# Radio-controlled tracked firefighting robot

**Who needs it, and why**
- City fire brigades, for warehouses, tunnels and plants where a crew cannot stand near the fire.
- It carries a remotely aimed water monitor. A fire engine supplies the water by hose.
- Volume: 40 a year.

**Water**
- 30 L/s with 8 bar at the monitor. The waterway must stand 12 bar.
- Aim: 80° to either side, and from level to 80° up. A 90° swing takes at most 20 s.
- Pattern: from a straight jet to a fog cone of at least 100°.
- On level ground no aim may tip the robot, even if its control fails or the supply surges to 11 bar.

**Driving**
- 1 m/s on the flat, a 25° slope and a 140 mm step.
- It drags its own hose, which pulls on the coupling with up to 1,500 N. The rear tow points must bear the same.
- One hour's work on a charge, 20 minutes of it driving.

**Size and mass**
- At most 1,300 mm long at any aim (without hoses), 950 mm wide and 1,200 mm high.
- At most 200 kg dry.

**Interfaces**
- One or two 65 mm hose lines with push-in couplings to JIS B 9911. It must work on either line alone.
- Charges from the brigade's 48 V chargers.

**Surroundings and safety**
- IP65. It stands in spray, smoke and radiant heat, and must protect itself from that heat.
- A stop button or a lost radio link stops drive and water within 1 s.
- The operator gets a driving view, a thermal image and a combustible gas reading.

---

**The jet wants to tip the machine**

At 8 bar water leaves at √(2 × 800,000 / 1,000) = 40 m/s. 30 L/s therefore pushes back with about 1.2 kN, and I design for 1,200 N. Battery, motors and electronics lie in a hull between the tracks. The deck is at 385 mm, the cover at 520 and the monitor's tilt axis at 663. A level jet aimed sideways tips with 1,200 × 0.663 = 796 N m.

My first mass allowance is 150 kg. The pieces add up to about 172 kg, still to be weighed. The rollers' outer edge is 388 mm from the middle, and the centre of gravity lies an estimated 5 mm to one side. The robot rights itself with 172 × 9.81 × 0.383 = 646 N m, so it would go over.

Ballast and a wider stance do not save it. At the limits of 200 kg and 950 mm the robot rights itself with about 850 N m, a margin of only 1.07. For a margin of 1.2, a lower monitor would need its axis at 450 mm, below the cover. Control by sensor alone fails with the sensor.

**A limiter that needs no electronics**

Full flow is harmless at high aim, because the reaction then presses the robot down. So the flow is narrowed mainly at low aim, by geometry. A slot 47 × 23 mm in the return bend, which pans but does not tilt, faces an equal slot in a liner that turns with the nozzle, 0.5 mm away. They line up at 65° elevation and cross as the nozzle comes down. Nothing rubs, and the way never shuts.

The nozzle's ring gap is π × 45.25 × 5.5 = 782 mm². At the level I estimate 19.5 L/s at 8 bar, which gives 1,000 × 0.0195² / 0.000782 = 486 N and 322 N m. At 11 bar the worst aim is estimated at 465 N m, a margin of 1.4. A relief valve that opens at 9 bar and spills 27 L/s at 11 is meant to hold that ceiling. If the ball valve shuts on 30 L/s, pump and hose must take up the other 3, and that surge must be worked out before release. The price is less water at low aim.

Slots 24 mm wide would pass 20.5 L/s at the level. But at the ends of their tolerances they would allow 564 N m at 11 bar, a margin of only 1.15. At 23 mm the crossed opening near the level is at least 7% smaller. The slots take over 40% of the pressure there, so the moment falls to 1 / (0.6 + 0.4 / 0.93²) = 0.94 of that. 564 × 0.94 = 530 N m leaves a margin of 1.2.

**Getting up a 140 mm step**

A low front wheel like the rear idler has its axis at 104 mm. The step's edge would meet the track above that axis and push the robot back. So the sprocket sits in front with its axis at 180 mm. The hull's nose is cut back, and at 140 mm it lies 51 mm behind the track.

**Track drive and hose pull**

Ten teeth on a 60 mm track pitch move 600 mm a turn, an effective radius of 95.5 mm. A 3,000 rpm motor and a 25:1 right-angle reducer give 120 rpm and 1.2 m/s, with 68 N m rated and 160 peak a side. The motors lie along the hull walls.

- A 25° slope asks 172 × 9.81 × sin 25° = 713 N, or 34 N m a side. The brake holds 4 × 25 = 100.
- A hose pull of 1,500 N asks 72 N m a side, for short spells only.

At peak the track pulls with 160 / 0.0955 = 1.7 kN, before pretension. The sprocket's centre is 44 mm outside the outer bearing, and the bearings are 54 mm apart. The outer 6206 thus carries 1.7 × 98 / 54 = 3.1 kN. The bearings sit in their own housing, so track tension stays out of the reducer.

**Aiming with water running through the axes**

Pan and tilt share one swivel design. Its bronze spindle carries the water through a 50 mm bore and has the 56-tooth worm wheel cut on it. A spur drive would need a brake. A single-start worm with a 4.3° lead holds without power while its friction stays above tan 4.3° = 0.075. Whether the jet's shaking makes it creep must be tested.

The jet passes through both axes and so puts no torque on the drives. The tilting mass of about 6 kg, even if it all sat at the nozzle face, asks 6 × 9.81 × 0.226 = 13 N m. The water in the slots adds an estimated 5. A 3 N m gear motor gives 3 × 56 × 0.19 = 32 N m at a cautious efficiency. On a 25° slope the panned mass of 11 kg, even 250 mm off its axis, asks 11 N m. At 60 rpm the axis turns 6.4°/s.

The jet runs 132 mm beside the tilt bearings' middle, and these are 34.5 mm apart. The nearer one, in the swivel's cap, carries 600 + 1,200 × 132 / 34.5 = 5.2 kN. At 12 bar the water adds an end thrust of 1.2 × 2,865 = 3.4 kN, and the spindle's shoulder puts all of it on that same bearing. Bearings this thin should take no more than a quarter of their static rating endways. One of 60 × 78 × 10 mm, rated at about 11 kN, may take 2.8 kN, and the water passes that at 10 bar. So each cap holds one of 60 × 85 × 13 mm, rated at about 14.3 kN, which may take 3.6. The combined static load, 0.6 × 5.2 + 0.5 × 3.4 = 4.8 kN, stays below the radial one, so 5.2 decides there. The bearing at the spindle's other end carries 4 kN and no water thrust, and stays at 60 × 78 × 10. At 11 bar with the slots open the jet pushes with up to 1,200 × 11 / 8 = 1,650 N. The two then carry 7.1 and 5.5 kN, about half of their static ratings. Both swivels need a test under surge pressure. Pins in wheel and housing end both ranges.

A 300 N screw actuator slides the pattern sleeve 24 mm. The seal's friction must be measured.

**From two hoses to one nozzle**

A Y-shaped inlet takes two bought couplings with check flaps, so an unused one stays shut. A stainless pipe leads through a ball valve to the monitor's socket. The fixed joints within the monitor are stepped spigots with O-rings, pushed straight together and drawn up by screws. Threaded joints would have to be turned home with motors and cables attached.

A sprinkler on a hoop above the covers wets the machine. Its valve is open without power.

**Sheet, bar and sand at 40 a year**

Forty a year does not pay for dies.

- **Hull, deck and covers:** 5052 sheet, laser cut, folded and welded. Plastic covers would not stand the heat. The cover is one 2 mm blank with 15 bends, so each panel must be reachable by the brake.
- **Track beams:** folded S235 steel.
- **Inlet, elbows, return bend and sensor tower:** A356, sand cast round cores, with draft, feeding paths and stock on machined faces.
- **Wheels, housings and nozzle:** turned or milled 6061, anodised where water or track wears them.
- **Bought:** tracks, bearings, motors, reducers, valves, battery, lamps, cameras and gas sensor.

**Sealing, wiring and stopping**

The deck lies on 6 mm closed-cell foam. A spacer at each screw stops it at 4 mm, so screw force cannot crush it. All that the deck carries runs to one keyed plug. The monitor has its own plug, and its cables have a slack loop at each swivel.

Two stop buttons open the contactor, cut the supply that holds the brakes off and drop the ball valve's enable. The valve then shuts in 0.75 s from its own capacitors.

**Assembly and service**

The hull is welded, then drilled to the deck's pattern. Drives, track beams, tracks, fenders and electronics follow. The deck is built up and wired on a bench, lowered on as one unit, and plugged in through the rear hatch. Lids and monitor follow. Two sprung pins hold the monitor, so it lifts out for service. A screw behind the side plate tensions each track.

**Check against the brief**

- **30 L/s at 8 bar:** missed at low aim. Estimated at 30 from 45° up, 27.5 at 30° and 19.5 at the level. Flow must be measured. Is 19.5 at the level enough for the brigade? More would cost tipping margin.
- **12 bar:** to be tested on every assembled waterway, with the relief valve held shut, then freed and seen to open at 9 bar. The bearings in the swivels' caps then take 3.4 of the 3.6 kN they may take endways.
- **Aim and swing:** met. 90° each way, −10 to 90°, and 90° in 14 s.
- **Fog:** drawn for a 120° cone, to be tested.
- **No tipping:** margin 1.4 at 11 bar, or about 1.2 with the slots at the ends of their tolerances. Both rest on estimated flows, to be tested. Ice, oil or foam can still let it slide. So the inclinometer also has an accelerometer and a gyro, and the controller shuts the ball valve when the robot moves on braked tracks. The threshold must be found by test, as the water's shaking must not trip it.
- **Speed:** met, 1.2 m/s.
- **Slope:** torque met. It needs a ground friction of 0.47.
- **Step:** to be tested.
- **Hose pull:** missed as a steady pull. 1,500 N needs a friction of 0.89. At the coupling's height of 480 mm it also makes 720 N m, about all that the weight gives back. On most floors the tracks slip first. A heavy hose is therefore tied to the right rear tow lug, at 356 mm, by a strap that stays on the lug's shackle; there it makes 534 N m. Even 200 kg would need a friction of 0.76, so on which floors must it pull 1,500 N? That the coupling, the inlet and its four M6 screws bear this pull is not shown yet, and must be calculated.
- **Tow points:** to be tested. The lug has only 23 MPa under the pin in a straight pull, but the wall and the welds behind it are unproven.
- **One hour:** 2 × 900 / 0.85 W for 20 minutes is 706 Wh, and lamps and electronics take about 200. The battery holds 1,920. To be tested.
- **Size:** met. About 1,175 mm long at the worst pan angle, 848 wide and 1,047 high.
- **Mass:** about 172 kg, to be weighed.
- **Hose lines:** met, JIS B 9911 couplings with check flaps.
- **48 V charging:** to be tested. The socket takes 15 A, and its plug must be matched to the brigade's chargers.
- **IP65, heat, stop within 1 s, pictures and gas reading:** to be tested.

Other weak spots: water cavitates behind the crossed slots, so the liner is stainless and needs inspection at overhaul. The cover's bending order is unproven.

**Not yet proven against tipping, sliding and surges**

The slots, relief valve, swivel bearings, hose strap and motion sensor must all be tested before release.

design.py (build123d, millimetres) builds the pieces and their assembly, and ends with product, the parts list, where each made piece names the folder of its shop programs. Its other words: bodies: what moves as one, the first standing still; joins: how the copies of a body hold; joints: a tree, each at 0 in the pose drawn; stops: copies that meet at the end of a range; couples: gears, screws, belts and cables; rolls: how it runs on the floor; cables: drawn only; order: each copy with the way it comes from, and how far; show: about six seconds of the product at work; along: threaded on before the wire is fixed; carries: the load of its use; yearly: how many are made in a year; spec: the ratings, loads, sizes and flows of such a product; drives: what moves each axis; tools: tool points with their payload. Part 1 of 6:

FILE: design.py
"""Tracked firefighting robot: x to its right, y forward, z up."""
import functools
import math

from build123d import *


SIDES = (-1, 1)  # left, right
X, Y, Z = Vector(1, 0, 0), Vector(0, 1, 0), Vector(0, 0, 1)
ON = (Align.CENTER, Align.CENTER, Align.MIN)
UNDER = (Align.CENTER, Align.CENTER, Align.MAX)
PITCH = {3: 0.5, 4: 0.7, 5: 0.8, 6: 1, 8: 1.25, 10: 1.5, 12: 1.75}  # ISO 261 coarse
CLEAR = {3: 3.4, 4: 4.5, 5: 5.5, 6: 6.6, 8: 9, 10: 11, 12: 13.5}  # ISO 273 medium
POINT = math.tan(math.radians(31))  # height of a 118 degree drill point, by its radius
SEAT_K5 = 0.01  # a bearing seat is this much over its bore
PIN_PRESS = 0.03  # the hole of a pressed pin is reamed this much under
PLATE = 4  # usual plate, and its inner bend radius
GASKET, GASKET_GAP, SPACER_HOLE = 6, 4, 12.2  # closed-cell EPDM, free and squeezed; a spacer in it at each screw takes the clamping force

# Hull
HULL_HALF = 252
HULL_IN = HULL_HALF - PLATE
HULL_END = 476  # inner faces of the bumpers
FLOOR_Z, FLOOR_T = 90, 3
REAR_WALL_Y = -464
FLOOR_LINE = [(REAR_WALL_Y, 258), (REAR_WALL_Y, 125), (-428, FLOOR_Z), (365, FLOOR_Z), (HULL_END, 240), (HULL_END, 265)]  # the nose lies 30 behind the tracks up to a 178 riser
REAR_BAND = [(-HULL_END, 284), (REAR_WALL_Y, 252)]  # the rear bumper's lower band leans in
DECK_Z = 385
RAIL_Z = DECK_Z - PLATE - GASKET_GAP
RAIL_IN = 222
END_RAIL = 30
DECK_HALF, DECK_SKIRT_Z, DECK_END_GAP = 303, 361, 2
DECK_BAR = (432, 40, 15)
DECK_SCREW_X = 233
DECK_SCREWS = [(s * DECK_SCREW_X, y) for s in SIDES for y in (-230, -110, 155, 270, 380)] + [(x, s * (HULL_END - 18)) for s in SIDES for x in (-150, -56, 56, 150) if s > 0 or abs(x) < 100]
DOUBLER = (60, 10)
DRIVE_DOUBLER_TOP, WELD_ROOM = 325, 2
FLOOR_DRAINS, BREATHER_AT = [(0, -290), (0, 85)], (-70, -200)
FLOOR_RAIL, FLOOR_RAIL_HALF, FLOOR_RAIL_X = (30, 12), HULL_IN - DOUBLER[1], 138
BATTERY_RAILS_Y, TRAY_RAILS_Y = (-40, 210), (-395, -175)
FLOOR_RAIL_Z = FLOOR_Z + FLOOR_T + FLOOR_RAIL[1]
STOP_BUTTON = (224, 306)
REAR_LUG, FRONT_LUG, LUG_T, LUG_REACH = (177, 356), (236, 326), 8, 18
REFLECTOR = (297, 298)
REFLECTOR_SCREWS = [(s * REFLECTOR[0] + x, REFLECTOR[1] + 14) for s in SIDES for x in (-17, 17)]
SEAM, SEAM_DEPTH, BLIND_SLOT = 3, 1, 6  # the lines and slots that mark the rear panels
BUMPER_SEAM = (372, 290, 348)  # half width, foot, top
BUMPER_SLOTS = [(s * x, z, length) for s in SIDES for x, z, length in ((108, 336, 58), (80, 295, 120))]
FRONT_BUMPER_HALF, FRONT_BUMPER_Z = 345, 235
BUMPER_LIP = (2 * HULL_HALF, 14, 6)
TRIM_Z, TRIM_T = 292, 3
TRIM_SCREWS = [(x, TRIM_Z) for x in (-172, 0, 172)]
HATCH_HALF, HATCH_Z = 246, (128, 250)
HATCH_Y = REAR_WALL_Y - GASKET_GAP - PLATE
HATCH_WINDOW = (420, 80)
HATCH_SCREWS = [(x, z) for x in (-215, -72, 72, 215) for z in (HATCH_Z[0] + 10, HATCH_Z[1] - 10)] + [(s * 228, z) for s in SIDES for z in (168, 200)]
HATCH_SEAM = (239, 152, 228)  # half width, foot, top
PANEL_Z, CHARGE_X, POWER_X, GAUGE_X = 211, -172, -126, -78
PANEL_HOLE = 22.3  # IEC 60947-5-1
GLAND_D, GLAND_PITCH, GLAND_HOLE, GLAND_THREAD = 16, 1.5, 16.3, 8
MASTS_Y = {-1: (-322, -360), 1: (-388,)}
SIDE_GLAND_Z = 312

# Fenders and what stands on them
FENDER_Z, FENDER_X, FENDER_R, FENDER_T, FENDER_LEAN = 360, 400, 35, 2, 25
FENDER_EDGE_Z = (286, 306)  # rear, front
FENDER_END = HULL_END - DECK_END_GAP  # the fenders slide in between the welded bumpers, and end in line with the deck
FENDER_SCREWS_Y, FENDER_SCREW_Z = (-430, -140, 140, 430), 343
CLINCH_HOLE, LATCH_NUT_HOLE = 8.7, 5.4  # for pressed-in nuts M6 and M4
LATCHES_Y, LATCH_X, LATCH_HOLES = (-290, 216), 350, 18
KEEPER, KEEPER_WALL, KEEPER_LENGTH = 12, 2, 16
MASTS = [(s * 333, y) for s in SIDES for y in MASTS_Y[s]]
MAST_LENGTH, MAST_RISER = 538, 70
MAST_PLATE, MAST_PITCH = (60, 90, 6), MASTS_Y[-1][0] - MASTS_Y[-1][1]
GUARD_SCREWS = [(-326, 321), (-326, 368)]
GUARD_SENSOR, GUARD_T, SENSOR_WINDOW = (-283, 505), 6, 16

# Running gear: 148 x 60 rubber track, 35 links
TRACK_X, TRACK_W, TRACK_LINKS, CARCASS, LUG_H = 340, 148, 35, 12, 12
HORN_IN, HORN_OUT, HORN_H = 10, 22, 14
SPROCKET_Y, SPROCKET_Z, SPROCKET_R, SPROCKET_TEETH, SPROCKET_T, TOOTH_H = 347, 180, 89.5, 10, 15, 8
ROLLER_R, IDLER_R, WHEEL_W = 40, 80, 96
ROLLERS_Y, ROLLER_Z = (285, 68, -226), CARCASS + LUG_H + ROLLER_R
IDLER_Y, IDLER_Z = -404, CARCASS + LUG_H + IDLER_R
TOP_ROLLER_Y = 70
WHEEL_BEARING = (20, 42, 12)  # 6004
BEAM_HALF, BEAM_TOP, BEAM_BOTTOM, BEAM_WEB_Y = 62, 152, 44, (-300, 242)
BEAM_BOSSES_Y, BEAM_BOSS_Z, BOSS_PILOT, BOSS_MOUTH = (-278, -60, 222), 126, 20, 13
FORK_PLAY, AXLE_PLAY = 0.75, 0.4  # a side, between folded faces; the axle screws draw the flanges in, and shims fill the fork's play once the track is tensioned
FORK_HALF = BEAM_HALF - PLATE - FORK_PLAY
AXLE_SHOULDER, AXLE_END, AXLE_THREAD = 23, 19.9, 24
FORK_REACH = 92
BULKHEAD_Y, BULKHEAD_T, THRUST_BAR, TENSION_SCREW = -186, 12, (96, 10, 40), 160
SPANNER_WINDOW = 66  # in the beam's flanges, behind the side plate, at the tension screw's head and locknut
SKID_Y, SKID_Z, SKID_T = (-275, 268), (32, 66), 10
SKID_SCREWS = [(y, 56) for y in (-190, 20, 230)]
SIDE_PLATE_X, SIDE_PLATE_T, FLUSH_HEAD = 419, 5, 11.2  # countersink for ISO 10642 M5
SIDE_PLATE_ENDS = [(338, 180, 80), (-388, 128, 53)]
SIDE_PLATE_Z, NOTCH_Z, NOTCH_W = 75, 128, 40

# Track drive, measured outward from the hull side
DRIVE_BEARING = (30, 62, 16)  # 6206
DRIVE_BEARINGS_AT = (-18, 36)
HOUSING_LENGTH, HOUSING_FLANGE, HOUSING_FLANGE_T, HOUSING_PCD, HOUSING_SPIGOT = 62, 116, 12, 98, 75
SHAFT_TAIL, SHAFT_TAIL_D, SHAFT_COLLAR = -94, 25, 36
SPROCKET_AT = TRACK_X - HULL_HALF - SPROCKET_T / 2
HUB_AT, HUB_LENGTH, HUB_PILOT, HUB_PCD = 64, 40, 50, 74
KEY = (8, 7, 32)  # DIN 6885 A
KEY_DEPTH, HUB_KEY_DEPTH = 4, 3.3
KEYS_AT = [(SHAFT_TAIL + 26, SHAFT_TAIL_D), (HUB_AT + 20, DRIVE_BEARING[0])]
MOTOR_AT, MOTOR_FACE, MOTOR_SIZE, MOTOR_LENGTH, MOTOR_PCD = -59, 110, 80, 125, 90
DRIVE_RATIO = 25

# Upper cover: creases of its right half
COVER_T, COVER_GAP = 2, 1  # the sheet of cover, lids and cowl, and its inner bend radius; the cover stands on its posts, and water drains under its rim
SEAM_GAP, BEND_RELIEF, LID_PLAY, COWL_PLAY = 0.5, 2, 0.6, 1.5  # the seams and reliefs are welded shut and dressed
COVER_SECTION = [(293, DECK_Z), (290, 432), (256, 492), (100, 520)]  # x, z
RIDGE_Z = COVER_SECTION[-1][1]
COVER_REAR = [(-458, DECK_Z), (-455, 432), (-362, 492)]  # y, z
COVER_FRONT = [(315, DECK_Z), (268, RIDGE_Z)]
COVER_CHEEK = [(293, 15, DECK_Z), (140, 315, DECK_Z), (81, 268, RIDGE_Z)]
COVER_CORNER = [(271, -458, DECK_Z), (293, -436, DECK_Z), (290, -435, 432)]
COVER_POSTS = [(s * x, y) for s in SIDES for x, y in ((80, -25), (60, 244))]
COVER_WINDOW = [(190, -434, 5), (281, -434), (281, -95), (190, -95, 10)]
COVER_NOTCH = [(126, -480), (126, -382), (66, -335), (66, -262, 10)]
LID_EDGE_Z, LID_IN, LID_FRONT = 421, 135, (-95, -52)
LID_SCREWS = {"front": [(165, -120), (165, -312)], "rear": [(172, -395)]}
HOOP_PLAY, HOOP_COLLAR, LID_HOOK = 1.5, (46, 62, 6), (6, 37, 18)  # the hook: thick, above the latch's middle, out from the wall
COWL_SECTION = [(168, DECK_Z), (165, 450), (68, 555)]
COWL_Z = COWL_SECTION[-1][1]
COWL_REAR = [(-470, DECK_Z), (-440, COWL_Z)]
COWL_FRONT = [(-232, RIDGE_Z), (-288, COWL_Z)]
COWL_MOUTH = [(116, DECK_Z), (50, 530)]
COWL_SCREWS = [(s * 40, -398) for s in SIDES]
REAR_LATCH_X, REAR_LATCH_Z = 208, 403
GROMMET_AT, GROMMET_HOLE = (55, -62), 35
CONNECTOR_AT, CONNECTOR_D, CONNECTOR_TOP = (68, 31), 28, 43  # the monitor's plug, M28 x 1.5

# Hoop
HOOP_X, HOOP_Y, HOOP_TOP, HOOP_R = 263, -372, 1016, 130
HOOP_TUBE = (25, 60, 2.5)
FOOT_T, FOOT_X, FOOT_HALF = 8, (RAIL_IN, 280), 52
FOOT_SCREWS = [(x, y) for x in (DECK_SCREW_X, 269) for y in (-42, 42)]
HOOP_SCREWS = [(s * x, HOOP_Y + y) for s in SIDES for x, y in FOOT_SCREWS]
RAIL_SCREWS = DECK_SCREWS + [p for p in HOOP_SCREWS if abs(p[0]) == DECK_SCREW_X]
SADDLE, SADDLE_T = (98, 68, 38), 3  # half widths above and below, depth
HOSE_PORT, HOSE_PORT_Z = 24, 430
SPARE_PORT, SPARE_PORT_AT = 16, (-10, 514)  # a plugged way into the right leg: y from its middle, z
SPRINKLER_BOSS, SPRINKLER_HOLE, SPRINKLER_FOOT, SPRINKLER_TAP = (20, 9), 16, 28, 12
HOOP_CAP_X, HOSE_ENTRY_X, KEY_HOLE = -90, -65, 10  # the hose is led through under the cap, and leaves the tube inside the saddle

# Sensor tower
TOWER_X, TOWER_Y, TOWER_W, TOWER_CORNER, TOWER_WALL = 70, -138, 136, 24, 3.5
TOWER_FOOT, TOWER_WAIST_Z, TOWER_JOINT_Z, TOWER_TOP = 78, 598, 668, 788
TOWER_DRAFT, TOWER_ROOF = (1.5, 2.2), 5.5  # outside and inside: the walls thicken toward the risers
TOWER_BEVEL, TOWER_LUG, TOWER_LUG_T = 9, 14, (8, 5)  # the lugs of base and hood
TOWER_FEET, TOWER_FLOOR, TOWER_WAY = [(x, y) for x in (-17, 17) for y in (-36, 16)], 6, 20
TOWER_POSTS = [(TOWER_X + x, TOWER_Y + y) for x, y in TOWER_FEET]
POSTS = COVER_POSTS + TOWER_POSTS
TOWER_SCREWS = [(x, y) for x in (-62, 62) for y in (-62, 62)]
BEACON_AT, GAS_HEAD_AT = (-12, 20), (2, -38)

# Lamps and cameras
SPOT_D, SPOT_HEIGHT, STUD_D, STUD_LENGTH = 108, 83, 10, 18
SPOTS = [(s * 210, 430) for s in SIDES]
SIDE_FLOODS = [(s * 272, 180) for s in SIDES]
REAR_FLOOD, SIREN_AT, CAMERA_AT, VIDEO_AT = (0, -378), (-108, 412), (75, 378), (208, -227)
LIGHT_BAR_AT = (0, HULL_END - 42)
DECK_GLANDS = {"monitor": CONNECTOR_AT, "beacon": (TOWER_X, TOWER_Y - 10), "gas head": (TOWER_X + 55, TOWER_Y - 10), "rear flood": (-40, -362), "video": GROMMET_AT, "valve": (-150, -270),
               "main valve": (-140, -70), "left flood": (-208, 280), "right flood": (208, 280), "front sensor": (-205, 340)}

# Fixed waterway
INLET_Y, INLET_Z, INLET_SPLAY, INLET_BRANCH, INLET_STEM = -473, 480, 35, 85, 47
INLET_OD, INLET_COLLAR, INLET_BORE, INLET_SOCKET, INLET_DEPTH = 82, 90, 64, 72, 22
INLET_PCD, INLET_EAR, INLET_EAR_T = 98, 16, 14  # four screws from the front hold it to the pipe spigot and its bracket
COUPLING_LENGTH, COUPLING_THREAD, COUPLING_SEAL, FLAP_OPEN = 68, 16, 78, 60
G212, G212_CORE = (75.184, 2.309), 72.4  # G 2 1/2, ISO 228
PIPE_D, PIPE_WALL, PIPE_R, PIPE_SLOPE = 76.1, 3, 190, 12  # DN65
PIPE_ELBOW_R = 63.5  # EN 10253 type 2D
PIPE_WALL_Y = -420  # rear face of the pipe bracket
PIPE_LEAD = 116
PAN_Y = 160
STAND_Z, STAND_HALF, STAND_LENGTH, STAND_T = 515, 72, 130, 6
SEAM_Z, SOCKET_NECK = 503, 4  # the butt weld between elbow and socket lies open below the stand
PIPE_Z = SEAM_Z - PIPE_ELBOW_R
STAND_SCREWS = [(x, PAN_Y + y) for x in (-94, 94) for y in (-45, 45)]
BRACKET_SCREWS = [(x, PIPE_WALL_Y + 24) for x in (-110, 110)]
DECK_NUTS = BRACKET_SCREWS + [p for p in HOOP_SCREWS if p not in RAIL_SCREWS]
BRANCHES_AT, BRANCH_D, BRANCH_DROP = ((-315, INLET_Z), (-45, PIPE_Z)), 22, 20  # cooling valve and drain, both ahead of the main valve
RELIEF_Y, RELIEF_DROP, RELIEF_REACH, RELIEF_NECK, RELIEF_BORE, RELIEF_SPOUT = -360, 35, 84, 42.4, 36, 44  # DN32, between the check flaps and the main valve; it spills rearward through the bracket
VALVE_ENDS, VALVE_D, BALL_D, VALVE_STEM, VALVE_TAP_AT = (-40, 70), 96, 76, 14, 52  # along the flow from the ball's centre
VALVE_Y = PAN_Y - PIPE_ELBOW_R - VALVE_ENDS[1]
G14 = (13.157, 1.337)  # G 1/4, ISO 228
SOCKET_OD, SOCKET_BORE, SOCKET_TOP, SOCKET_DEPTH, SOCKET_STEP, SOCKET_SEAL_AT = 88, 66, 562, 46, 28, 37
LOCK_Z, LOCK_ANGLE, KNOB_D, KNOB_LENGTH = 543, 130, 30, 18
LOCK_PIN, LOCK_REACH, LOCK_TRAVEL, PLUNGER_D = 8, 6, 7, 16  # two sprung pins bear 3.9 kN at 12 bar with 45 MPa, and that load keeps them from being pulled
LOCK_HOLE, LOCK_MOUTH, BASE_PLAY = 8.5, 10, 0.16  # the pins find their countersunk holes up to 0.27 off
KEY_PIN, KEY_PIN_R, KEY_PIN_OUT, KEY_PIN_HOLE = (5, 12), 38, 4, 5.2  # the monitor seats one way only

# Swivel, the same for pan and tilt
SWIVEL_D, SWIVEL_H, FLANGE_T = 110, 42, 12
SWIVEL_PCD, SWIVEL_SCREWS = 100, (60, 120, 180, 240, 300)
SWIVEL_BEARING = (60, 78, 10)  # 61812
CAP_BEARING = (60, 85, 13)  # 61912; it takes the water's end thrust
SWIVEL_BEARINGS_AT = (3, 36)
SWIVEL_SEAT, CAP_SEAT = SWIVEL_BEARING[1] - 0.02, CAP_BEARING[1] - 0.02  # N7
SWIVEL_PILOT = SWIVEL_SEAT - 0.05
CHAMBER_D, CAP_FLANGE, CAP_TOP = 90, 51, 56
CAP_LEAD = (61.6, 1.3)  # mouth and length of the cone under the cap that leads the O-ring in
SPIGOT_D, WATER_D, SPIGOT_PLAY, SOCKET_LENGTH, NOSE_LENGTH = 60, 50, 0.06, 26, 12
FINE = 1.5
SOCKET_STEP_AT, SPIGOT_SEAL_AT = 15, 21  # the waterway's joints are pushed straight together, each over a spigot with an O-ring, and bolted
JOINT_D, JOINT_T, JOINT_PCD, JOINT_SPREAD = 102, 14, 88, 24  # four M6 pass an elbow's ears, in pairs either side of its bend
JOINT_PIN, JOINT_PIN_R, JOINT_PIN_OUT, JOINT_PIN_HOLE = (8, 16), 40, 7, 8.2  # sets the angle at an elbow's outlet, and takes the jet's torque
DRAW_RING_AT, DRAW_RING_T, SPINDLE_CLIP = CAP_TOP + 1, 12, (57, 2, 5.8)  # a loose flange behind a DIN 471 circlip draws a spindle onto the floor of its socket
CLIP_AT = DRAW_RING_AT + DRAW_RING_T
ELBOW_AT = CLIP_AT + SPINDLE_CLIP[1] + 1
DOG, DOG_AT, DOG_SLOT, DOG_FLOOR = (5.5, 4), 7.5, (9, 5.6), 27.3  # an ISO 4028 screw in a slot of the spindle sets the elbow's angle, and takes the drive's torque
SEAL_DROP, SEAL_LEAD = 2, 0.8  # a socket narrows behind its pins and threads, so that the O-ring passes them untouched
RING_CORD, RING_DEPTH, RING_WIDTH = 2, 1.55, 2.8  # O-ring grooves, ISO 3601-2
RUNNING_GAP, RUNNING_GLAND = 0.4, 1.7  # where a seal moves, its bore is this much wider, and the ring is squeezed 15%
SEAL_BORE, RUNNING_DEPTH = SPIGOT_D + RUNNING_GAP, RUNNING_GLAND - (RUNNING_GAP + SPIGOT_PLAY) / 2
WEEP_CHAMBER, WEEP_FLOOR, WEEP_Z, WEEP_D = 72, -4.5, -2.5, 3  # what passes the water seal runs out here, ahead of the bearings
MODULE, WHEEL_TEETH, WHEEL_FACE, BACKLASH = 1.5, 56, 13, 0.12
WORM_D, WORM_X, WORM_Z = 20, 52.2, 21
LEAD_ANGLE = math.asin(MODULE / WORM_D)
WORM_LEAD = math.pi * MODULE / math.cos(LEAD_ANGLE)
WHEEL_D = MODULE * WHEEL_TEETH / math.cos(LEAD_ANGLE)
TOOTH = 360 / WHEEL_TEETH
WORM_THREAD = (-17.4, 14)  # along the worm, toward its motor
WORM_COLLAR, WORM_NECK, WORM_BORE, WORM_SEAT = (21, 26), 16, 26, 29
TAIL_THRUST, HEAD_THRUST, THRUST_H, THRUST_BALL = (10, 24, 10), (15, 28, 12), 9, 4.762  # 51100 and 51102: bore, outside, balls
WORM_TAIL, WORM_JOURNAL = TAIL_THRUST[0], HEAD_THRUST[0]
WORM_FLOOR = WORM_THREAD[0] - THRUST_H
GEAR_FACE, GEAR_BACK, GEAR_HALF = 50, 42, 24
STOP_PIN, WHEEL_PIN, WHEEL_PIN_R, STOP_Z, STOP_TIP_R = (8, 24), (5, 20), 36, 31.75, 33  # pins in the worm wheel meet two in the housing
HOME_ANGLE, HOME_D, HOME_GAP, HOME_LENGTH = 210, 8, 1, 32  # an inductive switch, M8 x 1, sees a wheel pin pass
MOTOR_PLATE_T, CAN_FLANGE, CAN_D, CAN_LENGTH = 5, 5, 41, 126
CAN_SCREWS = [(x, y) for x in (-19, 19) for y in (-16, 16)]
GEARMOTOR_PCD, MOTOR_PILOT, GRUB_AT = 28, (22.1, 2.7), 42

# Monitor
PAN_Z, PAN_GEAR_TURN = 575, 5 * TOOTH
PAN_RANGE, TILT_RANGE = 90, (-10, 90)  # tilt counts from the level
CAST_OD, CAST_BORE, COLLAR_D, COLLAR_LENGTH = 66, 52, 78, 28
HUB_D, EAR_D, EAR_T, SPOT_FACE = 72, 15, 12, 11
ELBOW_R, ELBOW_RISE, ELBOW_REACH = 50, 85, 84
PORT_X, PORT_D, PORT_TOP, CAST_BLEND = 8, 27, 125, 3
LUG_AT, LUG_D, LUG_TOP, LUG_THREAD = (0, 49), 14, 47, 10  # carries a cable clip
CLIP_D, CLIP_SCREW, CLIP_AXIS = 15, 15, 9.8
TOP_RUN_Z = PAN_Z + ELBOW_AT + ELBOW_RISE
RETURN_R, RETURN_DROP, RETURN_START = 60, 35, 6
RETURN_BOSS, RETURN_BOSS_ANGLE = (26, 5), 150
TILT_X = -ELBOW_RISE - ELBOW_AT
TILT_Y = PAN_Y + 2 * RETURN_R * math.cos(math.radians(RETURN_DROP))
TILT_Z = TOP_RUN_Z - 2 * RETURN_R * math.sin(math.radians(RETURN_DROP))
RETURN_LEG = -TILT_X - ELBOW_REACH
ELEVATION, TILT_GEAR_TURN = 3 * TOOTH, -18 * TOOTH
TILT_TRAVEL = [round(a - ELEVATION) for a in TILT_RANGE]

# Jet limiter in the tilt swivel: a slot in the return bend and one in the spindle's liner lie in line at high aim, and cross as the nozzle comes down
LIMITER_SLOT, LIMITER_OPEN_AT, LIMITER_GAP = (47, 23, 8.5), 65, 0.5  # long, wide, corner radius; the elevation at which both are in line; between their faces
LINER_FLANGE, LINER_LENGTH, LINER_CONE = (57, 4), 54, (22, 47.5)
LINER_PIN, LINER_PIN_SEAT = (3, 8), 3.2  # it lies half in the liner and half in the spindle, and sets the slot's angle
LIMITER_FACE = -NOSE_LENGTH - LINER_FLANGE[1] - LIMITER_GAP
CHEEK_LAND, CHEEK_CUT, CHEEK_STOCK, CHEEK_SLOPE, CHEEK_DRAFT = 3, 7, 1.5, 30, 3  # the bend's slot is milled between two cast cheeks

# Nozzle, along the jet from the outlet elbow's face
BARREL_D, BARREL_BORE, BARREL_LENGTH, BARREL_PCD = 70, 48, 142, 84
SPIDER_D, SPIDER_T, STEM_D = 51, 8, 12
SPIDER_AT = 1 - SOCKET_LENGTH
BAFFLE_AT, BAFFLE_T, BAFFLE_D, MOUTH = 135, 17, 62, 8
FOG, RING_GAP = 120, 5.5  # the widest cone; the gap and the open limiter together pass 30 L/s at 8 bar
FOG_SLOPE = math.tan(math.radians(FOG / 2))
THROAT_AT = BARREL_LENGTH - MOUTH / FOG_SLOPE
SLEEVE_D, SLEEVE_FROM, SLEEVE_HEAD, SLEEVE_END, SLEEVE_TEETH, SLEEVE_STROKE = 128, 30, 112, 158, 16, 24
SLEEVE_SEAL_AT, SLEEVE_BORE = 112, BARREL_D + RUNNING_GAP
GUIDE_RING, GUIDE_RINGS_AT = (1.5, 6.3), (60, 134)  # 74 apart, they lock the sleeve only from a friction of 0.67
GUIDE_FLOOR = SLEEVE_BORE - SPIGOT_PLAY - 2 * GUIDE_RING[0]
ROD_R, ROD_ANGLE, ROD_D = 55, 135, 10
ARM_T, NOZZLE_LAMP = 4, (160, -86, 80)  # leftward, up, along


# ---------------------------------------------------------------- sketches and features
def outline(points, plane=Plane.XY):
    """A closed outline; a third number rounds that corner."""
    with BuildSketch(plane) as sketch:
        Polygon(*[p[:2] for p in points], align=None)
        for u, v, radius in (p for p in points if len(p) > 2):
            fillet(sketch.vertices().sort_by_distance((u, v, 0))[0], radius)
    return sketch.sketch


def mirrored(half):
    """A symmetric outline from its right half."""
    return [*half, *((-u, *rest) for u, *rest in reversed(half))]


def folded(points, t, radii, plane):
    """Section of a bent sheet: the points follow one face through sharp corners, and the metal lies on their left."""
    line = [Vector(*p) for p in points]
    ways = [(b - a).normalized() for a, b in zip(line, line[1:])]
    lefts = [Z.cross(way) for way in ways]
    near, far = [points[0]], [tuple(line[0] + lefts[0] * t)[:2]]
    for k, radius in enumerate(radii if isinstance(radii, tuple) else (radii,) * (len(points) - 2)):
        outside = ways[k].cross(ways[k + 1]).Z > 0
        corner = line[k + 1] + (lefts[k] + lefts[k + 1]) * (t / (1 + lefts[k].dot(lefts[k + 1])))
        near.append((*points[k + 1], radius + t * outside))
        far.append((corner.X, corner.Y, radius + t * (not outside)))
    return outline([*near, points[-1], tuple(line[-1] + lefts[-1] * t)[:2], *reversed(far)], plane)


def turned(points, plane=Plane.XZ):
    """Half section of a round piece from (diameter, z); a third number chamfers that corner."""
    corners = [Vector(p[0] / 2, p[1]) for p in points]
    out = []
    for k, (corner, point) in enumerate(zip(corners, points)):
        neighbours = (corners[k - 1], corners[(k + 1) % len(corners)])
        out += [corner + (other - corner).normalized() * point[2] for other in neighbours] if len(point) > 2 else [corner]
    return outline([(p.X, p.Y) for p in out], plane)


def groove(d, z, depth=RING_DEPTH, width=RING_WIDTH):
    """Corners of a groove centred at z, for a profile that runs upward."""
    return [(d, z - width / 2), (d - 2 * depth, z - width / 2), (d - 2 * depth, z + width / 2), (d, z + width / 2)]


def rounded_hull(circles, plane):
    """The outline round circles (u, v, radius) that are listed anticlockwise."""
    spans = tangents(circles)
    with BuildSketch(plane) as sketch:
        with BuildLine():
            for span, following in zip(spans, spans[1:] + spans[:1]):
                straight = Line(*span)
                TangentArc(span[1], following[0], tangent=straight % 1)
        make_face()
    return sketch.sketch


def tangents(circles):
    spans = []
    for a, b in zip(circles, circles[1:] + circles[:1]):
        normal = math.atan2(b[1] - a[1], b[0] - a[0]) - math.acos((a[2] - b[2]) / math.dist(a[:2], b[:2]))
        spans.append([(u + r * math.cos(normal), v + r * math.sin(normal)) for u, v, r in (a, b)])
    return spans


def polar(radius, degrees):
    return radius * math.cos(math.radians(degrees)), radius * math.sin(math.radians(degrees))


def aim(point, z_dir=Z, x_dir=None):
    return Location(Plane(origin=point, x_dir=x_dir, z_dir=z_dir))


def radial(z, *angles):
    """Places on the z axis that look outward."""
    return [aim((0, 0, z), (*polar(1, angle), 0)) for angle in angles]


def drilled(d, depth):
    """What a twist drill takes away below z = 0."""
    with BuildPart() as hole:
        revolve(turned([(0, 0), (d, 0), (d, -depth), (0, -depth - POINT * d / 2)]), Axis.Z)
    return hole.part


def tapped(d, depth):
    """A blind thread below z = 0, with its core hole three pitches deeper."""
    core, floor = round(d - PITCH[d] + 0.01, 1), depth + 3 * PITCH[d]
    with BuildPart() as hole:
        revolve(turned([(0, 0), (d, 0), (d, -depth), (core, -depth), (core, -floor), (0, -floor - POINT * core / 2)]), Axis.Z)
    return hole.part


def discs(plane, d, points):
    """Circles to cut holes by."""
    with BuildSketch(plane) as sketch:
        with Locations(*points):
            Circle(d / 2)
    return sketch.sketch


def spigot(d, root, way, length=SOCKET_LENGTH - 0.5, seal=SPIGOT_SEAL_AT, step=SOCKET_STEP_AT):
    """Corners of a stepped spigot with its O-ring groove, for a profile that runs upward; it points up (1) or down (-1) from z = root."""
    nose = d - SEAL_DROP
    corners = [(d, step - 0.5, 0.5), (nose, step - 0.5), *groove(nose, seal), (nose, length, 1)]
    return [(across, root + way * z, *chamfer) for across, z, *chamfer in corners][::way]


def stepped_bore(d, top=0, depth=SOCKET_LENGTH, step=SOCKET_STEP_AT):
    """Corners of the socket for such a spigot, from its mouth down."""
    seal = d - SEAL_DROP
    return [(d + 2, top), (d, top - 1), (d, top - step), (seal + 2 * SEAL_LEAD, top - step), (seal, top - step - SEAL_LEAD), (seal, top - depth)]


# ---------------------------------------------------------------- hull
def make_hull_floor():
    with BuildPart() as floor:
        extrude(folded(FLOOR_LINE, FLOOR_T, PLATE, Plane.YZ), HULL_IN, both=True)
        with BuildSketch(Plane.XZ.offset(-REAR_WALL_Y)):
            with Locations((0, sum(HATCH_Z) / 2)):
                RectangleRounded(*HATCH_WINDOW, 8)
            with Locations(*HATCH_SCREWS):
                Circle(CLINCH_HOLE / 2)
        extrude(amount=-FLOOR_T, mode=Mode.SUBTRACT)
        extrude(discs(Plane.XY.offset(FLOOR_Z), GLAND_HOLE, FLOOR_DRAINS), FLOOR_T, mode=Mode.SUBTRACT)
    return floor.part


def hull_side(side):
    with BuildPart() as wall:
        extrude(folded([(HULL_HALF, FLOOR_Z), (HULL_HALF, RAIL_Z), (RAIL_IN, RAIL_Z)], PLATE, PLATE, Plane.XZ), HULL_END, both=True)
        lower = [(*corner, PLATE + FLOOR_T) for corner in FLOOR_LINE[1:5]]
        extrude(outline([(-HULL_END, DECK_Z), (*REAR_BAND[0], PLATE), REAR_BAND[1], *lower, (HULL_END, DECK_Z)], Plane.YZ), HULL_HALF, mode=Mode.INTERSECT)
        with BuildSketch(Plane.YZ.offset(HULL_IN)):
            with Locations((SPROCKET_Y, SPROCKET_Z)):
                Circle(HOUSING_SPIGOT / 2 + 0.1)
                with PolarLocations(HOUSING_PCD / 2, 6):
                    Circle(CLEAR[8] / 2)
            with Locations(*[(y, BEAM_BOSS_Z) for y in BEAM_BOSSES_Y]):
                Circle(CLEAR[12] / 2)
            with Locations(*[(y, FENDER_SCREW_Z) for y in FENDER_SCREWS_Y]):
                Circle(CLEAR[6] / 2)
            with Locations(*[(y, SIDE_GLAND_Z) for y in MASTS_Y[side]]):
                Circle(GLAND_HOLE / 2)
        extrude(amount=PLATE, mode=Mode.SUBTRACT)
        with BuildSketch(Plane.XY.offset(RAIL_Z)):
            with Locations(*[p for p in RAIL_SCREWS if p[0] == DECK_SCREW_X]):
                Circle(CLINCH_HOLE / 2)
        extrude(amount=-PLATE, mode=Mode.SUBTRACT)
        if side < 0:
            mirror(about=Plane.YZ, mode=Mode.REPLACE)
    return wall.part


def make_left_hull_side():
    return hull_side(-1)


def make_right_hull_side():
    return hull_side(1)


def seam_line(corners, radius):
    """The middle line of a seam, from its right half."""
    with BuildLine() as line:
        FilletPolyline(*mirrored(corners), radius=radius)
    return line.wire()


def bumper_seam():
    half, foot, top = BUMPER_SEAM
    return seam_line([(half, foot), (half, top)], 30)


def hatch_seam():
    half, foot, top = HATCH_SEAM
    return seam_line([(half, top), (half, foot)], 6)


def seam(line, plane):
    with BuildSketch(plane) as sketch:
        make_face(line.offset_2d(SEAM / 2).edges())
    return sketch.sketch


def make_bumper_lip():
    with BuildPart() as lip:
        with BuildSketch():
            RectangleRounded(*BUMPER_LIP[:2], 5)
        extrude(amount=BUMPER_LIP[2])
    return lip.part


def make_rear_bumper():
    with BuildPart() as bumper:
        extrude(folded([REAR_BAND[1], REAR_BAND[0], (-HULL_END, DECK_Z)], PLATE, PLATE, Plane.YZ), FENDER_X, both=True)
        half = [(FENDER_X, 0), (FENDER_X, FENDER_Z, FENDER_R), (DECK_HALF + 14, FENDER_Z), (DECK_HALF, DECK_Z)]
        extrude(outline(mirrored(half), Plane.XZ), 2 * HULL_END, mode=Mode.INTERSECT)
        with BuildSketch(Plane.XZ.offset(HULL_END)):
            with Locations(*[(s * STOP_BUTTON[0], STOP_BUTTON[1]) for s in SIDES]):
                Circle(PANEL_HOLE / 2)
            with Locations(*[(s * REFLECTOR[0], REFLECTOR[1]) for s in SIDES]):
                SlotOverall(76, 8)
            with Locations(*REFLECTOR_SCREWS):
                Circle(CLEAR[4] / 2)
        extrude(amount=PLATE, mode=Mode.SUBTRACT)
        with BuildSketch(Plane.XZ.offset(HULL_END + PLATE)):
            add(seam(bumper_seam(), Plane.XY))
            for x, z, length in BUMPER_SLOTS:
                with Locations((x, z)):
                    SlotCenterToCenter(length, BLIND_SLOT)
        extrude(amount=-SEAM_DEPTH, mode=Mode.SUBTRACT)
    return bumper.part


def make_front_bumper():
    with BuildPart() as bumper:
        with BuildSketch(Plane.XZ.offset(-HULL_END)):
            add(outline(mirrored([(HULL_HALF + 6, FRONT_BUMPER_Z, 6), (HULL_HALF + 6, FENDER_EDGE_Z[1] - 6, 6), (FRONT_BUMPER_HALF, FENDER_EDGE_Z[1], 6), (FRONT_BUMPER_HALF, DECK_Z, 6)])))
            with Locations(*TRIM_SCREWS, *GUARD_SCREWS):
                Circle(CLINCH_HOLE / 2, mode=Mode.SUBTRACT)
        extrude(amount=-PLATE)
    return bumper.part


def make_front_trim():
    with BuildPart() as trim:
        with BuildSketch():
            add(outline([(-195, -19, 3), (195, -19, 3), (180, 19, 3), (-180, 19, 3)]))
            with Locations((-110, 0), (110, 0)):
                SlotOverall(100, 22, mode=Mode.SUBTRACT)
            with Locations(*[(x, 0) for x, _ in TRIM_SCREWS]):
                Circle(CLEAR[6] / 2, mode=Mode.SUBTRACT)
        extrude(amount=TRIM_T)
    return trim.part


def angle_section(leg):
    return outline([(0, 0), (leg, 0), (leg, PLATE), (PLATE, PLATE), (PLATE, leg), (0, leg)], Plane.YZ)


def end_rail(side):
    """Angle that carries the deck across the hull's end."""
    with BuildPart() as rail:
        extrude(angle_section(END_RAIL), RAIL_IN, both=True)
        extrude(discs(Plane.XY, CLINCH_HOLE, [(x, HULL_END - abs(y)) for x, y in DECK_SCREWS if abs(x) < RAIL_IN and y * side > 0]), PLATE, mode=Mode.SUBTRACT)
    return rail.part


def make_front_rail():
    return end_rail(1)


def make_rear_rail():
    return end_rail(-1)


def make_floor_rail():
    with BuildPart() as rail:
        Box(2 * FLOOR_RAIL_HALF, *FLOOR_RAIL, align=ON)
        extrude(discs(Plane.XY, 6, [(s * FLOOR_RAIL_X, 0) for s in SIDES]), FLOOR_RAIL[1], mode=Mode.SUBTRACT)
    return rail.part


def make_hull_doubler():
    """Spreads the track beam's load into the hull side; x runs along the hull, y up."""
    first, *_, last = BEAM_BOSSES_Y
    with BuildPart() as bar:
        with Locations(((first + last) / 2, BEAM_BOSS_Z)):
            Box(last - first + DOUBLER[0], *DOUBLER, align=ON)
        extrude(discs(Plane.XY, CLEAR[12], [(y, BEAM_BOSS_Z) for y in BEAM_BOSSES_Y]), DOUBLER[1], mode=Mode.SUBTRACT)
    return bar.part


def make_drive_doubler():
    """Backs the hull side behind the sprocket's overhang, and ties it to the floor, the bumper and the beam's doubler; x runs along the hull, y up."""
    (knee, _), (_, chin) = FLOOR_LINE[3:5]
    rear, inset = BEAM_BOSSES_Y[-1] + DOUBLER[0] / 2, FLOOR_T * math.tan(math.atan2(chin - FLOOR_Z, HULL_END - knee) / 2)
    low, front = FLOOR_Z + FLOOR_T, HULL_END - FLOOR_T
    with BuildPart() as plate:
        with BuildSketch():
            add(outline([(rear, low), (knee - inset, low, 3 * PLATE), (front, chin + FLOOR_T * math.tan(math.atan2(HULL_END - knee, chin - FLOOR_Z) / 2), 6 * PLATE), (front, FLOOR_LINE[-1][1] + WELD_ROOM),
                         (HULL_END, FLOOR_LINE[-1][1] + WELD_ROOM), (HULL_END, DRIVE_DOUBLER_TOP), (SPROCKET_Y - 20, DRIVE_DOUBLER_TOP, 40), (rear, SPROCKET_Z + 40, 40)]))
            with Locations((SPROCKET_Y, SPROCKET_Z)):
                Circle(HOUSING_SPIGOT / 2 + 0.1, mode=Mode.SUBTRACT)
                with PolarLocations(HOUSING_PCD / 2, 6):
                    Circle(CLEAR[8] / 2, mode=Mode.SUBTRACT)
        extrude(amount=DOUBLER[1])
    return plate.part


def make_tow_lug():
    with BuildPart() as lug:
        with BuildSketch():
            add(outline([(0, -14), (LUG_REACH + 12, -12, 11), (LUG_REACH + 12, 12, 11), (0, 14)]))
            with Locations((LUG_REACH, 0)):
                Circle(CLEAR[8] / 2, mode=Mode.SUBTRACT)
        extrude(amount=LUG_T / 2, both=True)
    return lug.part


def hatch_plate(t, hole):
    with BuildPart() as plate:
        with BuildSketch():
            add(outline(mirrored([(HATCH_HALF, HATCH_Z[0], 5), (HATCH_HALF, HATCH_Z[1] - 20, 8), (HATCH_HALF - 18, HATCH_Z[1], 8)])))
            with Locations(*HATCH_SCREWS):
                Circle(hole / 2, mode=Mode.SUBTRACT)
        extrude(amount=t)
    return plate.part


def make_rear_hatch():
    with BuildPart() as hatch:
        add(hatch_plate(PLATE, CLEAR[6]))
        extrude(discs(Plane.XY, PANEL_HOLE, [(x, PANEL_Z) for x in (CHARGE_X, POWER_X, GAUGE_X)]), PLATE, mode=Mode.SUBTRACT)
        extrude(seam(hatch_seam(), Plane.XY.offset(PLATE)), SEAM_DEPTH, dir=-Z, mode=Mode.SUBTRACT)
    return hatch.part


def make_hatch_gasket():
    with BuildPart() as gasket:
        add(hatch_plate(GASKET, SPACER_HOLE))
        with BuildSketch():
            with Locations((0, sum(HATCH_Z) / 2)):
                RectangleRounded(*HATCH_WINDOW, 8)
        extrude(amount=GASKET, mode=Mode.SUBTRACT)
    return gasket.part


def make_deck_gasket():
    with BuildPart() as gasket:
        with BuildSketch():
            Rectangle(2 * (HULL_IN - PLATE), 2 * HULL_END - 2)
            RectangleRounded(2 * RAIL_IN, 2 * (HULL_END - END_RAIL), 6, mode=Mode.SUBTRACT)
            with Locations(*RAIL_SCREWS):
                Circle(SPACER_HOLE / 2, mode=Mode.SUBTRACT)
        extrude(amount=GASKET)
    return gasket.part


def make_deck():
    with BuildPart() as deck:
        extrude(folded(mirrored([(DECK_HALF, DECK_SKIRT_Z), (DECK_HALF, DECK_Z)]), PLATE, PLATE + 1, Plane.XZ), HULL_END - DECK_END_GAP, both=True)
        for d, points in (
            (CLEAR[6], RAIL_SCREWS + POSTS),
            (CLEAR[8], STAND_SCREWS),
            (CLINCH_HOLE, DECK_NUTS),
            (STUD_D + 0.5, [*SPOTS, *SIDE_FLOODS, SIREN_AT, CAMERA_AT, LIGHT_BAR_AT]),
            (GLAND_HOLE, [*DECK_GLANDS.values(), BREATHER_AT]),
        ):
            extrude(discs(Plane.XY.offset(DECK_Z), d, points), -PLATE, mode=Mode.SUBTRACT)
    return deck.part

def make_deck_bar():
    with BuildPart() as bar:
        Box(*DECK_BAR, align=UNDER)
        extrude(discs(Plane.XY, 8, [(x, 0) for x, _ in STAND_SCREWS[::2]]), -DECK_BAR[2], mode=Mode.SUBTRACT)
    return bar.part


def fender(side):
    lean = math.radians(FENDER_LEAN)
    nose = FENDER_X - FENDER_R + FENDER_R * math.tan(math.pi / 4 + lean / 2)
    skirt = Plane(origin=(nose, 0, FENDER_Z), x_dir=Y, z_dir=(math.cos(lean), 0, -math.sin(lean)))
    drops = [(FENDER_Z - z) / math.cos(lean) for z in FENDER_EDGE_Z]
    edge = skirt.from_local_coords((0, -drops[0]))
    with BuildPart() as sheet:
        section = [(edge.X, edge.Z), (nose, FENDER_Z), (HULL_HALF, FENDER_Z), (HULL_HALF, FENDER_Z - 30)]
        extrude(folded(section, FENDER_T, (FENDER_R - FENDER_T, FENDER_T), Plane.XZ), FENDER_END, both=True)
        extrude(outline([(-FENDER_END, -drops[0]), (FENDER_END, -drops[0]), (FENDER_END, -drops[1])], skirt), 2 * FENDER_T, both=True, mode=Mode.SUBTRACT)
        top = Plane.XY.offset(FENDER_Z)
        extrude(discs(top, STUD_D + 0.5, [(abs(x), y) for x, y in MASTS if x * side > 0]), -FENDER_T, mode=Mode.SUBTRACT)
        extrude(discs(top, LATCH_NUT_HOLE, [(LATCH_X + s * LATCH_HOLES / 2, y) for s in SIDES for y in LATCHES_Y]), -FENDER_T, mode=Mode.SUBTRACT)
        extrude(discs(Plane.YZ.offset(HULL_HALF), CLINCH_HOLE, [(y, FENDER_SCREW_Z) for y in FENDER_SCREWS_Y]), FENDER_T, mode=Mode.SUBTRACT)
        if side < 0:
            mirror(about=Plane.YZ, mode=Mode.REPLACE)
    return sheet.part


def make_left_fender():
    return fender(-1)


def make_right_fender():
    return fender(1)


def make_fender_cap():
    with BuildPart() as cap:
        with BuildSketch():
            add(outline([(FRONT_BUMPER_HALF + 1, FENDER_EDGE_Z[1]), (FENDER_X, FENDER_EDGE_Z[1], 14), (FENDER_X, FENDER_Z, FENDER_R), (FRONT_BUMPER_HALF + 1, FENDER_Z)]))
            with Locations((FENDER_X - 29, FENDER_Z - 29)):
                Circle(11, mode=Mode.SUBTRACT)
        extrude(amount=FENDER_T / 2, both=True)
    return cap.part


def make_latch_keeper():
    with BuildPart() as keeper:
        extrude(outline(mirrored([(KEEPER / 2, 0), (KEEPER / 2, KEEPER), (KEEPER / 2 - KEEPER_WALL, KEEPER), (KEEPER / 2 - KEEPER_WALL, KEEPER_WALL)]), Plane.YZ), KEEPER_LENGTH / 2, both=True)
    return keeper.part


def make_lamp_guard():
    x, z = GUARD_SCREWS[0]
    with BuildPart() as guard:
        with BuildSketch():
            add(outline([(x - 16, z - 14, 4), (x + 16, z - 14, 4), (x + 16, 405, 6), (x + 40, 405, 4), (x + 40, 418, 4), (x + 10, 425, 6), (x + 10, 485, 6),
                         (GUARD_SENSOR[0] + 18, 485, 6), (GUARD_SENSOR[0] + 18, 522, 6), (x - 10, 540, 6)]))
            with Locations((x - 25, 478)):
                RectangleRounded(44, 72, 16)
                with Locations((-2, 0)):
                    RectangleRounded(28, 60, 11, mode=Mode.SUBTRACT)
            with Locations(*GUARD_SCREWS):
                Circle(CLEAR[6] / 2, mode=Mode.SUBTRACT)
            with Locations(GUARD_SENSOR):
                Circle(PANEL_HOLE / 2, mode=Mode.SUBTRACT)
        extrude(amount=GUARD_T)
    return guard.part


def make_mast_plate():
    """Spreads a knock on a mast into the fender."""
    with BuildPart() as plate:
        with BuildSketch():
            RectangleRounded(*MAST_PLATE[:2], 8)
            with GridLocations(1, MAST_PITCH, 1, 2):
                Circle(STUD_D / 2 + 0.25, mode=Mode.SUBTRACT)
        extrude(amount=-MAST_PLATE[2])
    return plate.part


MAST_RISER_BORE, MAST_LEAD_WAY = 20, 5.5  # where the wide part of its bore ends, and the narrow part


def make_mast_riser():
    floor = MAST_RISER - STUD_LENGTH - 3
    with BuildPart() as riser:
        revolve(turned([(MAST_LEAD_WAY, -STUD_LENGTH), (STUD_D, -STUD_LENGTH, 1), (STUD_D, -2), (8, -2), (8, 0), (26, 0, 0.5), (26, MAST_RISER, 1.5), (STUD_D, MAST_RISER),
                        (STUD_D, floor), (8.5, floor), (8.5, MAST_RISER_BORE), (MAST_LEAD_WAY, MAST_RISER_BORE - (8.5 - MAST_LEAD_WAY) / 2 * POINT)]), Axis.Z)
    return riser.part


# ---------------------------------------------------------------- running gear
def track_wheels(grow=0):
    return [(SPROCKET_Y, SPROCKET_Z, SPROCKET_R + grow), (IDLER_Y, IDLER_Z, IDLER_R + grow), (ROLLERS_Y[0], ROLLER_Z, ROLLER_R + grow)]


(RUN_Y0, RUN_Z0), (RUN_Y1, RUN_Z1) = tangents(track_wheels(-ROLLER_R))[0]
TOP_ROLLER_Z = RUN_Z0 + (TOP_ROLLER_Y - RUN_Y0) * (RUN_Z1 - RUN_Z0) / (RUN_Y1 - RUN_Y0)


def make_track_beam():
    web_end, flange_top = BEAM_WEB_Y[0], BEAM_TOP - 2 * PLATE - 2
    with BuildPart() as beam:
        extrude(folded(mirrored([(BEAM_HALF, BEAM_BOTTOM), (BEAM_HALF, BEAM_TOP)]), PLATE, PLATE, Plane.XZ), HULL_END, both=True)
        profile = [(web_end, BEAM_TOP + 1), (web_end, flange_top), (IDLER_Y - 30, IDLER_Z + 22, 15), (IDLER_Y - 30, IDLER_Z - 22, 15), (web_end + 20, BEAM_BOTTOM, 20),
                   (ROLLERS_Y[0] + 20, BEAM_BOTTOM, 18), (ROLLERS_Y[0] + 20, ROLLER_Z + 14, 12), (BEAM_WEB_Y[1], flange_top), (BEAM_WEB_Y[1], BEAM_TOP + 1)]
        extrude(outline(profile, Plane.YZ), BEAM_HALF, both=True, mode=Mode.INTERSECT)
        with BuildSketch(Plane.YZ):
            with Locations(*[(y, ROLLER_Z) for y in ROLLERS_Y]):
                Circle(CLEAR[10] / 2)
            with Locations(*[(y, BEAM_BOSS_Z) for y in BEAM_BOSSES_Y]):
                Circle(BOSS_PILOT / 2 + 0.1)
            with Locations((IDLER_Y + 7, IDLER_Z)):
                SlotCenterToCenter(30, CLEAR[10])
            with Locations((150, 92), (0, 92)):
                SlotOverall(80, 40)
            with Locations((BULKHEAD_Y + BULKHEAD_T + SPANNER_WINDOW / 2, IDLER_Z - 1)):
                RectangleRounded(SPANNER_WINDOW, SPANNER_WINDOW, 8)
            with Locations(*SKID_SCREWS):
                Circle(2.5)
        extrude(amount=BEAM_HALF, both=True, mode=Mode.SUBTRACT)
        with BuildSketch(Plane.XY.offset(BEAM_TOP)):
            with Locations((0, BULKHEAD_Y - 50)):
                RectangleRounded(70, 70, 10)
            with Locations((0, -70)):
                SlotOverall(150, 64, rotation=90)
        extrude(amount=-PLATE, mode=Mode.SUBTRACT)
    return beam.part


def make_track_skid():
    """Keeps the track off the beam's edge where an obstacle lifts it between the rollers; x runs along the beam, y up."""
    (rear, front), (low, high) = SKID_Y, SKID_Z
    with BuildPart() as skid:
        with BuildSketch():
            add(outline([(rear, high, 3), (rear, BEAM_BOTTOM + 2, 3), (rear + 35, low, 60), (front - 35, low, 60), (front, BEAM_BOTTOM + 2, 3), (front, high, 3)]))
            with Locations(*[(y, ROLLER_Z) for y in ROLLERS_Y[1:]]):
                Circle(14, mode=Mode.SUBTRACT)
            with Locations(*SKID_SCREWS):
                Circle(CLEAR[5] / 2, mode=Mode.SUBTRACT)
        extrude(amount=SKID_T)
    return skid.part


def make_beam_boss():
    length = TRACK_X - BEAM_HALF - HULL_HALF
    with BuildPart() as boss:
        revolve(turned([(12, -PLATE), (BOSS_PILOT, -PLATE, 0.5), (BOSS_PILOT, 0), (30, 0), (30, length, 0.5), (12, length, (BOSS_MOUTH - 12) / 2)]), Axis.Z)
    return boss.part


def make_plate_spacer():
    length = SIDE_PLATE_X - TRACK_X - BEAM_HALF
    with BuildPart() as spacer:
        revolve(turned([(0, -PLATE), (BOSS_PILOT, -PLATE, 0.5), (BOSS_PILOT, 0), (24, 0), (24, length, 0.5), (0, length)]), Axis.Z)
        with Locations((0, 0, length)):
            add(tapped(5, 13), mode=Mode.SUBTRACT)
    return spacer.part


def make_tension_bulkhead():
    half, top = BEAM_HALF - PLATE, BEAM_TOP - PLATE - IDLER_Z
    with BuildPart() as plate:
        with BuildSketch():
            add(outline(mirrored([(half, -16), (half, top - 5), (half - 5, top)])))
            Circle(6, mode=Mode.SUBTRACT)
        extrude(amount=BULKHEAD_T)
    return plate.part


def clevis(reach):
    """A U that takes a short axle along x at the origin; its bridge lies `reach` away along y."""
    with BuildPart() as fork:
        extrude(folded(mirrored([(FORK_HALF, -20), (FORK_HALF, reach)]), PLATE, PLATE, Plane.XY), 20, both=True)
        fillet(fork.edges().filter_by(Axis.X).group_by(Axis.Y)[0], 14)
        extrude(discs(Plane.YZ, CLEAR[10], [(0, 0)]), FORK_HALF, both=True, mode=Mode.SUBTRACT)
    return fork.part


def make_idler_shim():
    """Hangs on an axle screw between the fork and the beam; its thickness is picked to fit."""
    with BuildPart() as shim:
        with BuildSketch():
            RectangleRounded(35, 35, 3)
            with Locations((0, -10)):
                SlotCenterToCenter(20, CLEAR[10], rotation=90, mode=Mode.SUBTRACT)
        extrude(amount=FORK_PLAY / 2, both=True)
    return shim.part


def make_idler_fork():
    return clevis(FORK_REACH)


def make_thrust_bar():
    """Stiffens the fork's bridge under the tension screw."""
    with BuildPart() as bar:
        Box(*THRUST_BAR)
    return bar.part


def make_top_roller_bracket():
    return clevis(TOP_ROLLER_Z - BEAM_TOP)


def wheel(radius):
    """Wheel on two sealed bearings, with a groove for the track's guide horns."""
    seat, width = WHEEL_BEARING[1] - 0.03, WHEEL_BEARING[2]  # P7, for bearings with C3 play: in aluminium it stays tight to 85 C
    half, d = WHEEL_W / 2, 2 * radius
    with BuildPart() as body:
        revolve(turned([(seat, -half, 0.5), (d, -half, 2), *groove(d, 0, HORN_H + 2, 2 * HORN_OUT + 4), (d, half, 2), (seat, half, 0.5),
                        (seat, half - width), (36, half - width), (36, width - half), (seat, width - half)]), Axis.Z)
    return body.part


def make_roller():
    return wheel(ROLLER_R)


IDLER_HOLE, IDLER_HOLES = 24, [polar(43, a) for a in range(0, 360, 45)]
HUB_SCREWS = [polar(HUB_PCD / 2, a) for a in range(0, 360, 60)]


def make_idler():
    with BuildPart() as idler:
        add(wheel(IDLER_R))
        extrude(discs(Plane.XY, IDLER_HOLE, IDLER_HOLES), WHEEL_W, both=True, mode=Mode.SUBTRACT)
    return idler.part


def axle(gap):
    """Each inner ring slips over the end, is pressed on for its own width only, and stops on a shoulder."""
    seat, half, rim = WHEEL_BEARING[0] + SEAT_K5, gap - AXLE_PLAY, WHEEL_W / 2
    shoulder = rim - WHEEL_BEARING[2]
    upper = [(AXLE_SHOULDER, shoulder, 0.3), (seat, shoulder), (seat, rim + 0.05), (19, rim + 0.05), (19, rim + 1.35), (AXLE_END, rim + 1.35), (AXLE_END, half, 0.5), (0, half)]
    with BuildPart() as pin:
        revolve(turned([*((d, -z, *chamfer) for d, z, *chamfer in reversed(upper)), *upper]), Axis.Z)
        with Locations(aim((0, 0, half)), aim((0, 0, -half), -Z)):
            add(tapped(10, AXLE_THREAD), mode=Mode.SUBTRACT)
    return pin.part


def make_road_axle():
    return axle(BEAM_HALF - PLATE)


def make_short_axle():
    return axle(FORK_HALF - PLATE)


def side_plate_seats(side):
    return [aim((y, BEAM_BOSS_Z, SIDE_PLATE_T * (side > 0)), side * Z) for y in BEAM_BOSSES_Y]


def side_plate(side):
    with BuildPart() as plate:
        with BuildSketch():
            add(rounded_hull([*SIDE_PLATE_ENDS, (255, SIDE_PLATE_Z + 60, 60)], Plane.XY))
            with Locations(*[(y, NOTCH_Z - 50) for y in ROLLERS_Y[1:]]):
                SlotOverall(100, NOTCH_W, rotation=90, mode=Mode.SUBTRACT)
        extrude(amount=SIDE_PLATE_T)
        with Locations(*side_plate_seats(side)):
            CounterSinkHole(CLEAR[5] / 2, FLUSH_HEAD / 2, SIDE_PLATE_T + 2, 90)
    return plate.part


def make_left_side_plate():
    return side_plate(-1)


def make_right_side_plate():
    return side_plate(1)


def make_sprocket():
    with BuildPart() as sprocket:
        with BuildSketch():
            Circle(SPROCKET_R)
            with PolarLocations(SPROCKET_R, SPROCKET_TEETH):
                add(outline(mirrored([(13, -3), (7.5, TOOTH_H, 4)])), rotation=-90)
            Circle(HUB_PILOT / 2, mode=Mode.SUBTRACT)
            with PolarLocations(HUB_PCD / 2, 6):
                Circle(CLEAR[8] / 2, mode=Mode.SUBTRACT)
            with PolarLocations(66, SPROCKET_TEETH):
                Circle(11, mode=Mode.SUBTRACT)
        extrude(amount=SPROCKET_T)
    return sprocket.part


def make_sprocket_hub():
    bore, face = DRIVE_BEARING[0], SPROCKET_AT - HUB_AT
    with BuildPart() as hub:
        revolve(turned([(bore, 0, 0.5), (54, 0, 1), (54, face - 12), (96, face - 12, 1), (96, face, 0.5), (HUB_PILOT - 0.1, face), (HUB_PILOT - 0.1, HUB_LENGTH, 1), (bore, HUB_LENGTH, 0.5)]), Axis.Z)
        with PolarLocations(HUB_PCD / 2, 6):
            Hole(4, HUB_LENGTH)
        Box(bore / 2 + HUB_KEY_DEPTH, KEY[0], HUB_LENGTH, align=(Align.MIN, Align.CENTER, Align.MIN), mode=Mode.SUBTRACT)
    return hub.part


def make_end_washer():
    with BuildPart() as washer:
        Cylinder(22, PLATE, align=ON)
        Hole(CLEAR[10] / 2)
    return washer.part


SEAL_LAND = (DRIVE_BEARINGS_AT[1] + DRIVE_BEARING[2], HUB_AT)  # hardened, and plunge ground for the seal's lips


SHAFT_CLIP_AT = DRIVE_BEARINGS_AT[0] - 0.85
SHAFT_STEPS = [(SHAFT_TAIL_D - 0.03, SHAFT_TAIL, SHAFT_CLIP_AT - 4), (DRIVE_BEARING[0] + SEAT_K5, SHAFT_CLIP_AT - 4, SEAL_LAND[0]), (SHAFT_COLLAR, *SEAL_LAND),
               (DRIVE_BEARING[0] - 0.03, HUB_AT, HUB_AT + HUB_LENGTH - 1)]  # ground for reducer, bearings, seal and hub: diameter, from, to


def make_drive_shaft(stock=0):
    tail, seat, land, hub = (d + 2 * stock for d, _, _ in SHAFT_STEPS)
    step, collar, _, end = (to for _, _, to in SHAFT_STEPS)
    edge = 1 + stock
    with BuildPart() as shaft:
        revolve(turned([(0, SHAFT_TAIL), (tail, SHAFT_TAIL, edge), (tail, step), (seat, step, edge), *groove(seat, SHAFT_CLIP_AT, 0.71 + stock, 1.6), (seat, collar),
                        (land, collar, edge), (land, HUB_AT, edge), (hub, HUB_AT), (hub, end, edge), (0, end)]), Axis.Z)
        for z, d in KEYS_AT:
            with BuildSketch(Plane.YZ.offset(d / 2 - KEY_DEPTH)):
                with Locations((0, z)):
                    SlotOverall(KEY[2], KEY[0], rotation=90)
            extrude(amount=KEY[1], mode=Mode.SUBTRACT)
        with Locations((0, 0, end)):
            add(tapped(10, 22), mode=Mode.SUBTRACT)
    return shaft.part


def make_bearing_housing():
    seat, width = DRIVE_BEARING[1] - 0.02, DRIVE_BEARING[2]  # N7
    inner, outer = DRIVE_BEARINGS_AT
    with BuildPart() as housing:
        revolve(turned([(seat, inner, 0.5), (HOUSING_SPIGOT - 0.05, inner, 1), (HOUSING_SPIGOT - 0.05, 0), (HOUSING_FLANGE, 0, 0.5), (HOUSING_FLANGE, HOUSING_FLANGE_T, 1), (80, HOUSING_FLANGE_T),
                        (80, HOUSING_LENGTH, 2), (seat, HOUSING_LENGTH, 1), (seat, outer), (55, outer), (55, inner + width), (seat, inner + width)]), Axis.Z)
        with PolarLocations(HOUSING_PCD / 2, 6):
            Hole(CLEAR[8] / 2, HOUSING_LENGTH)
    return housing.part
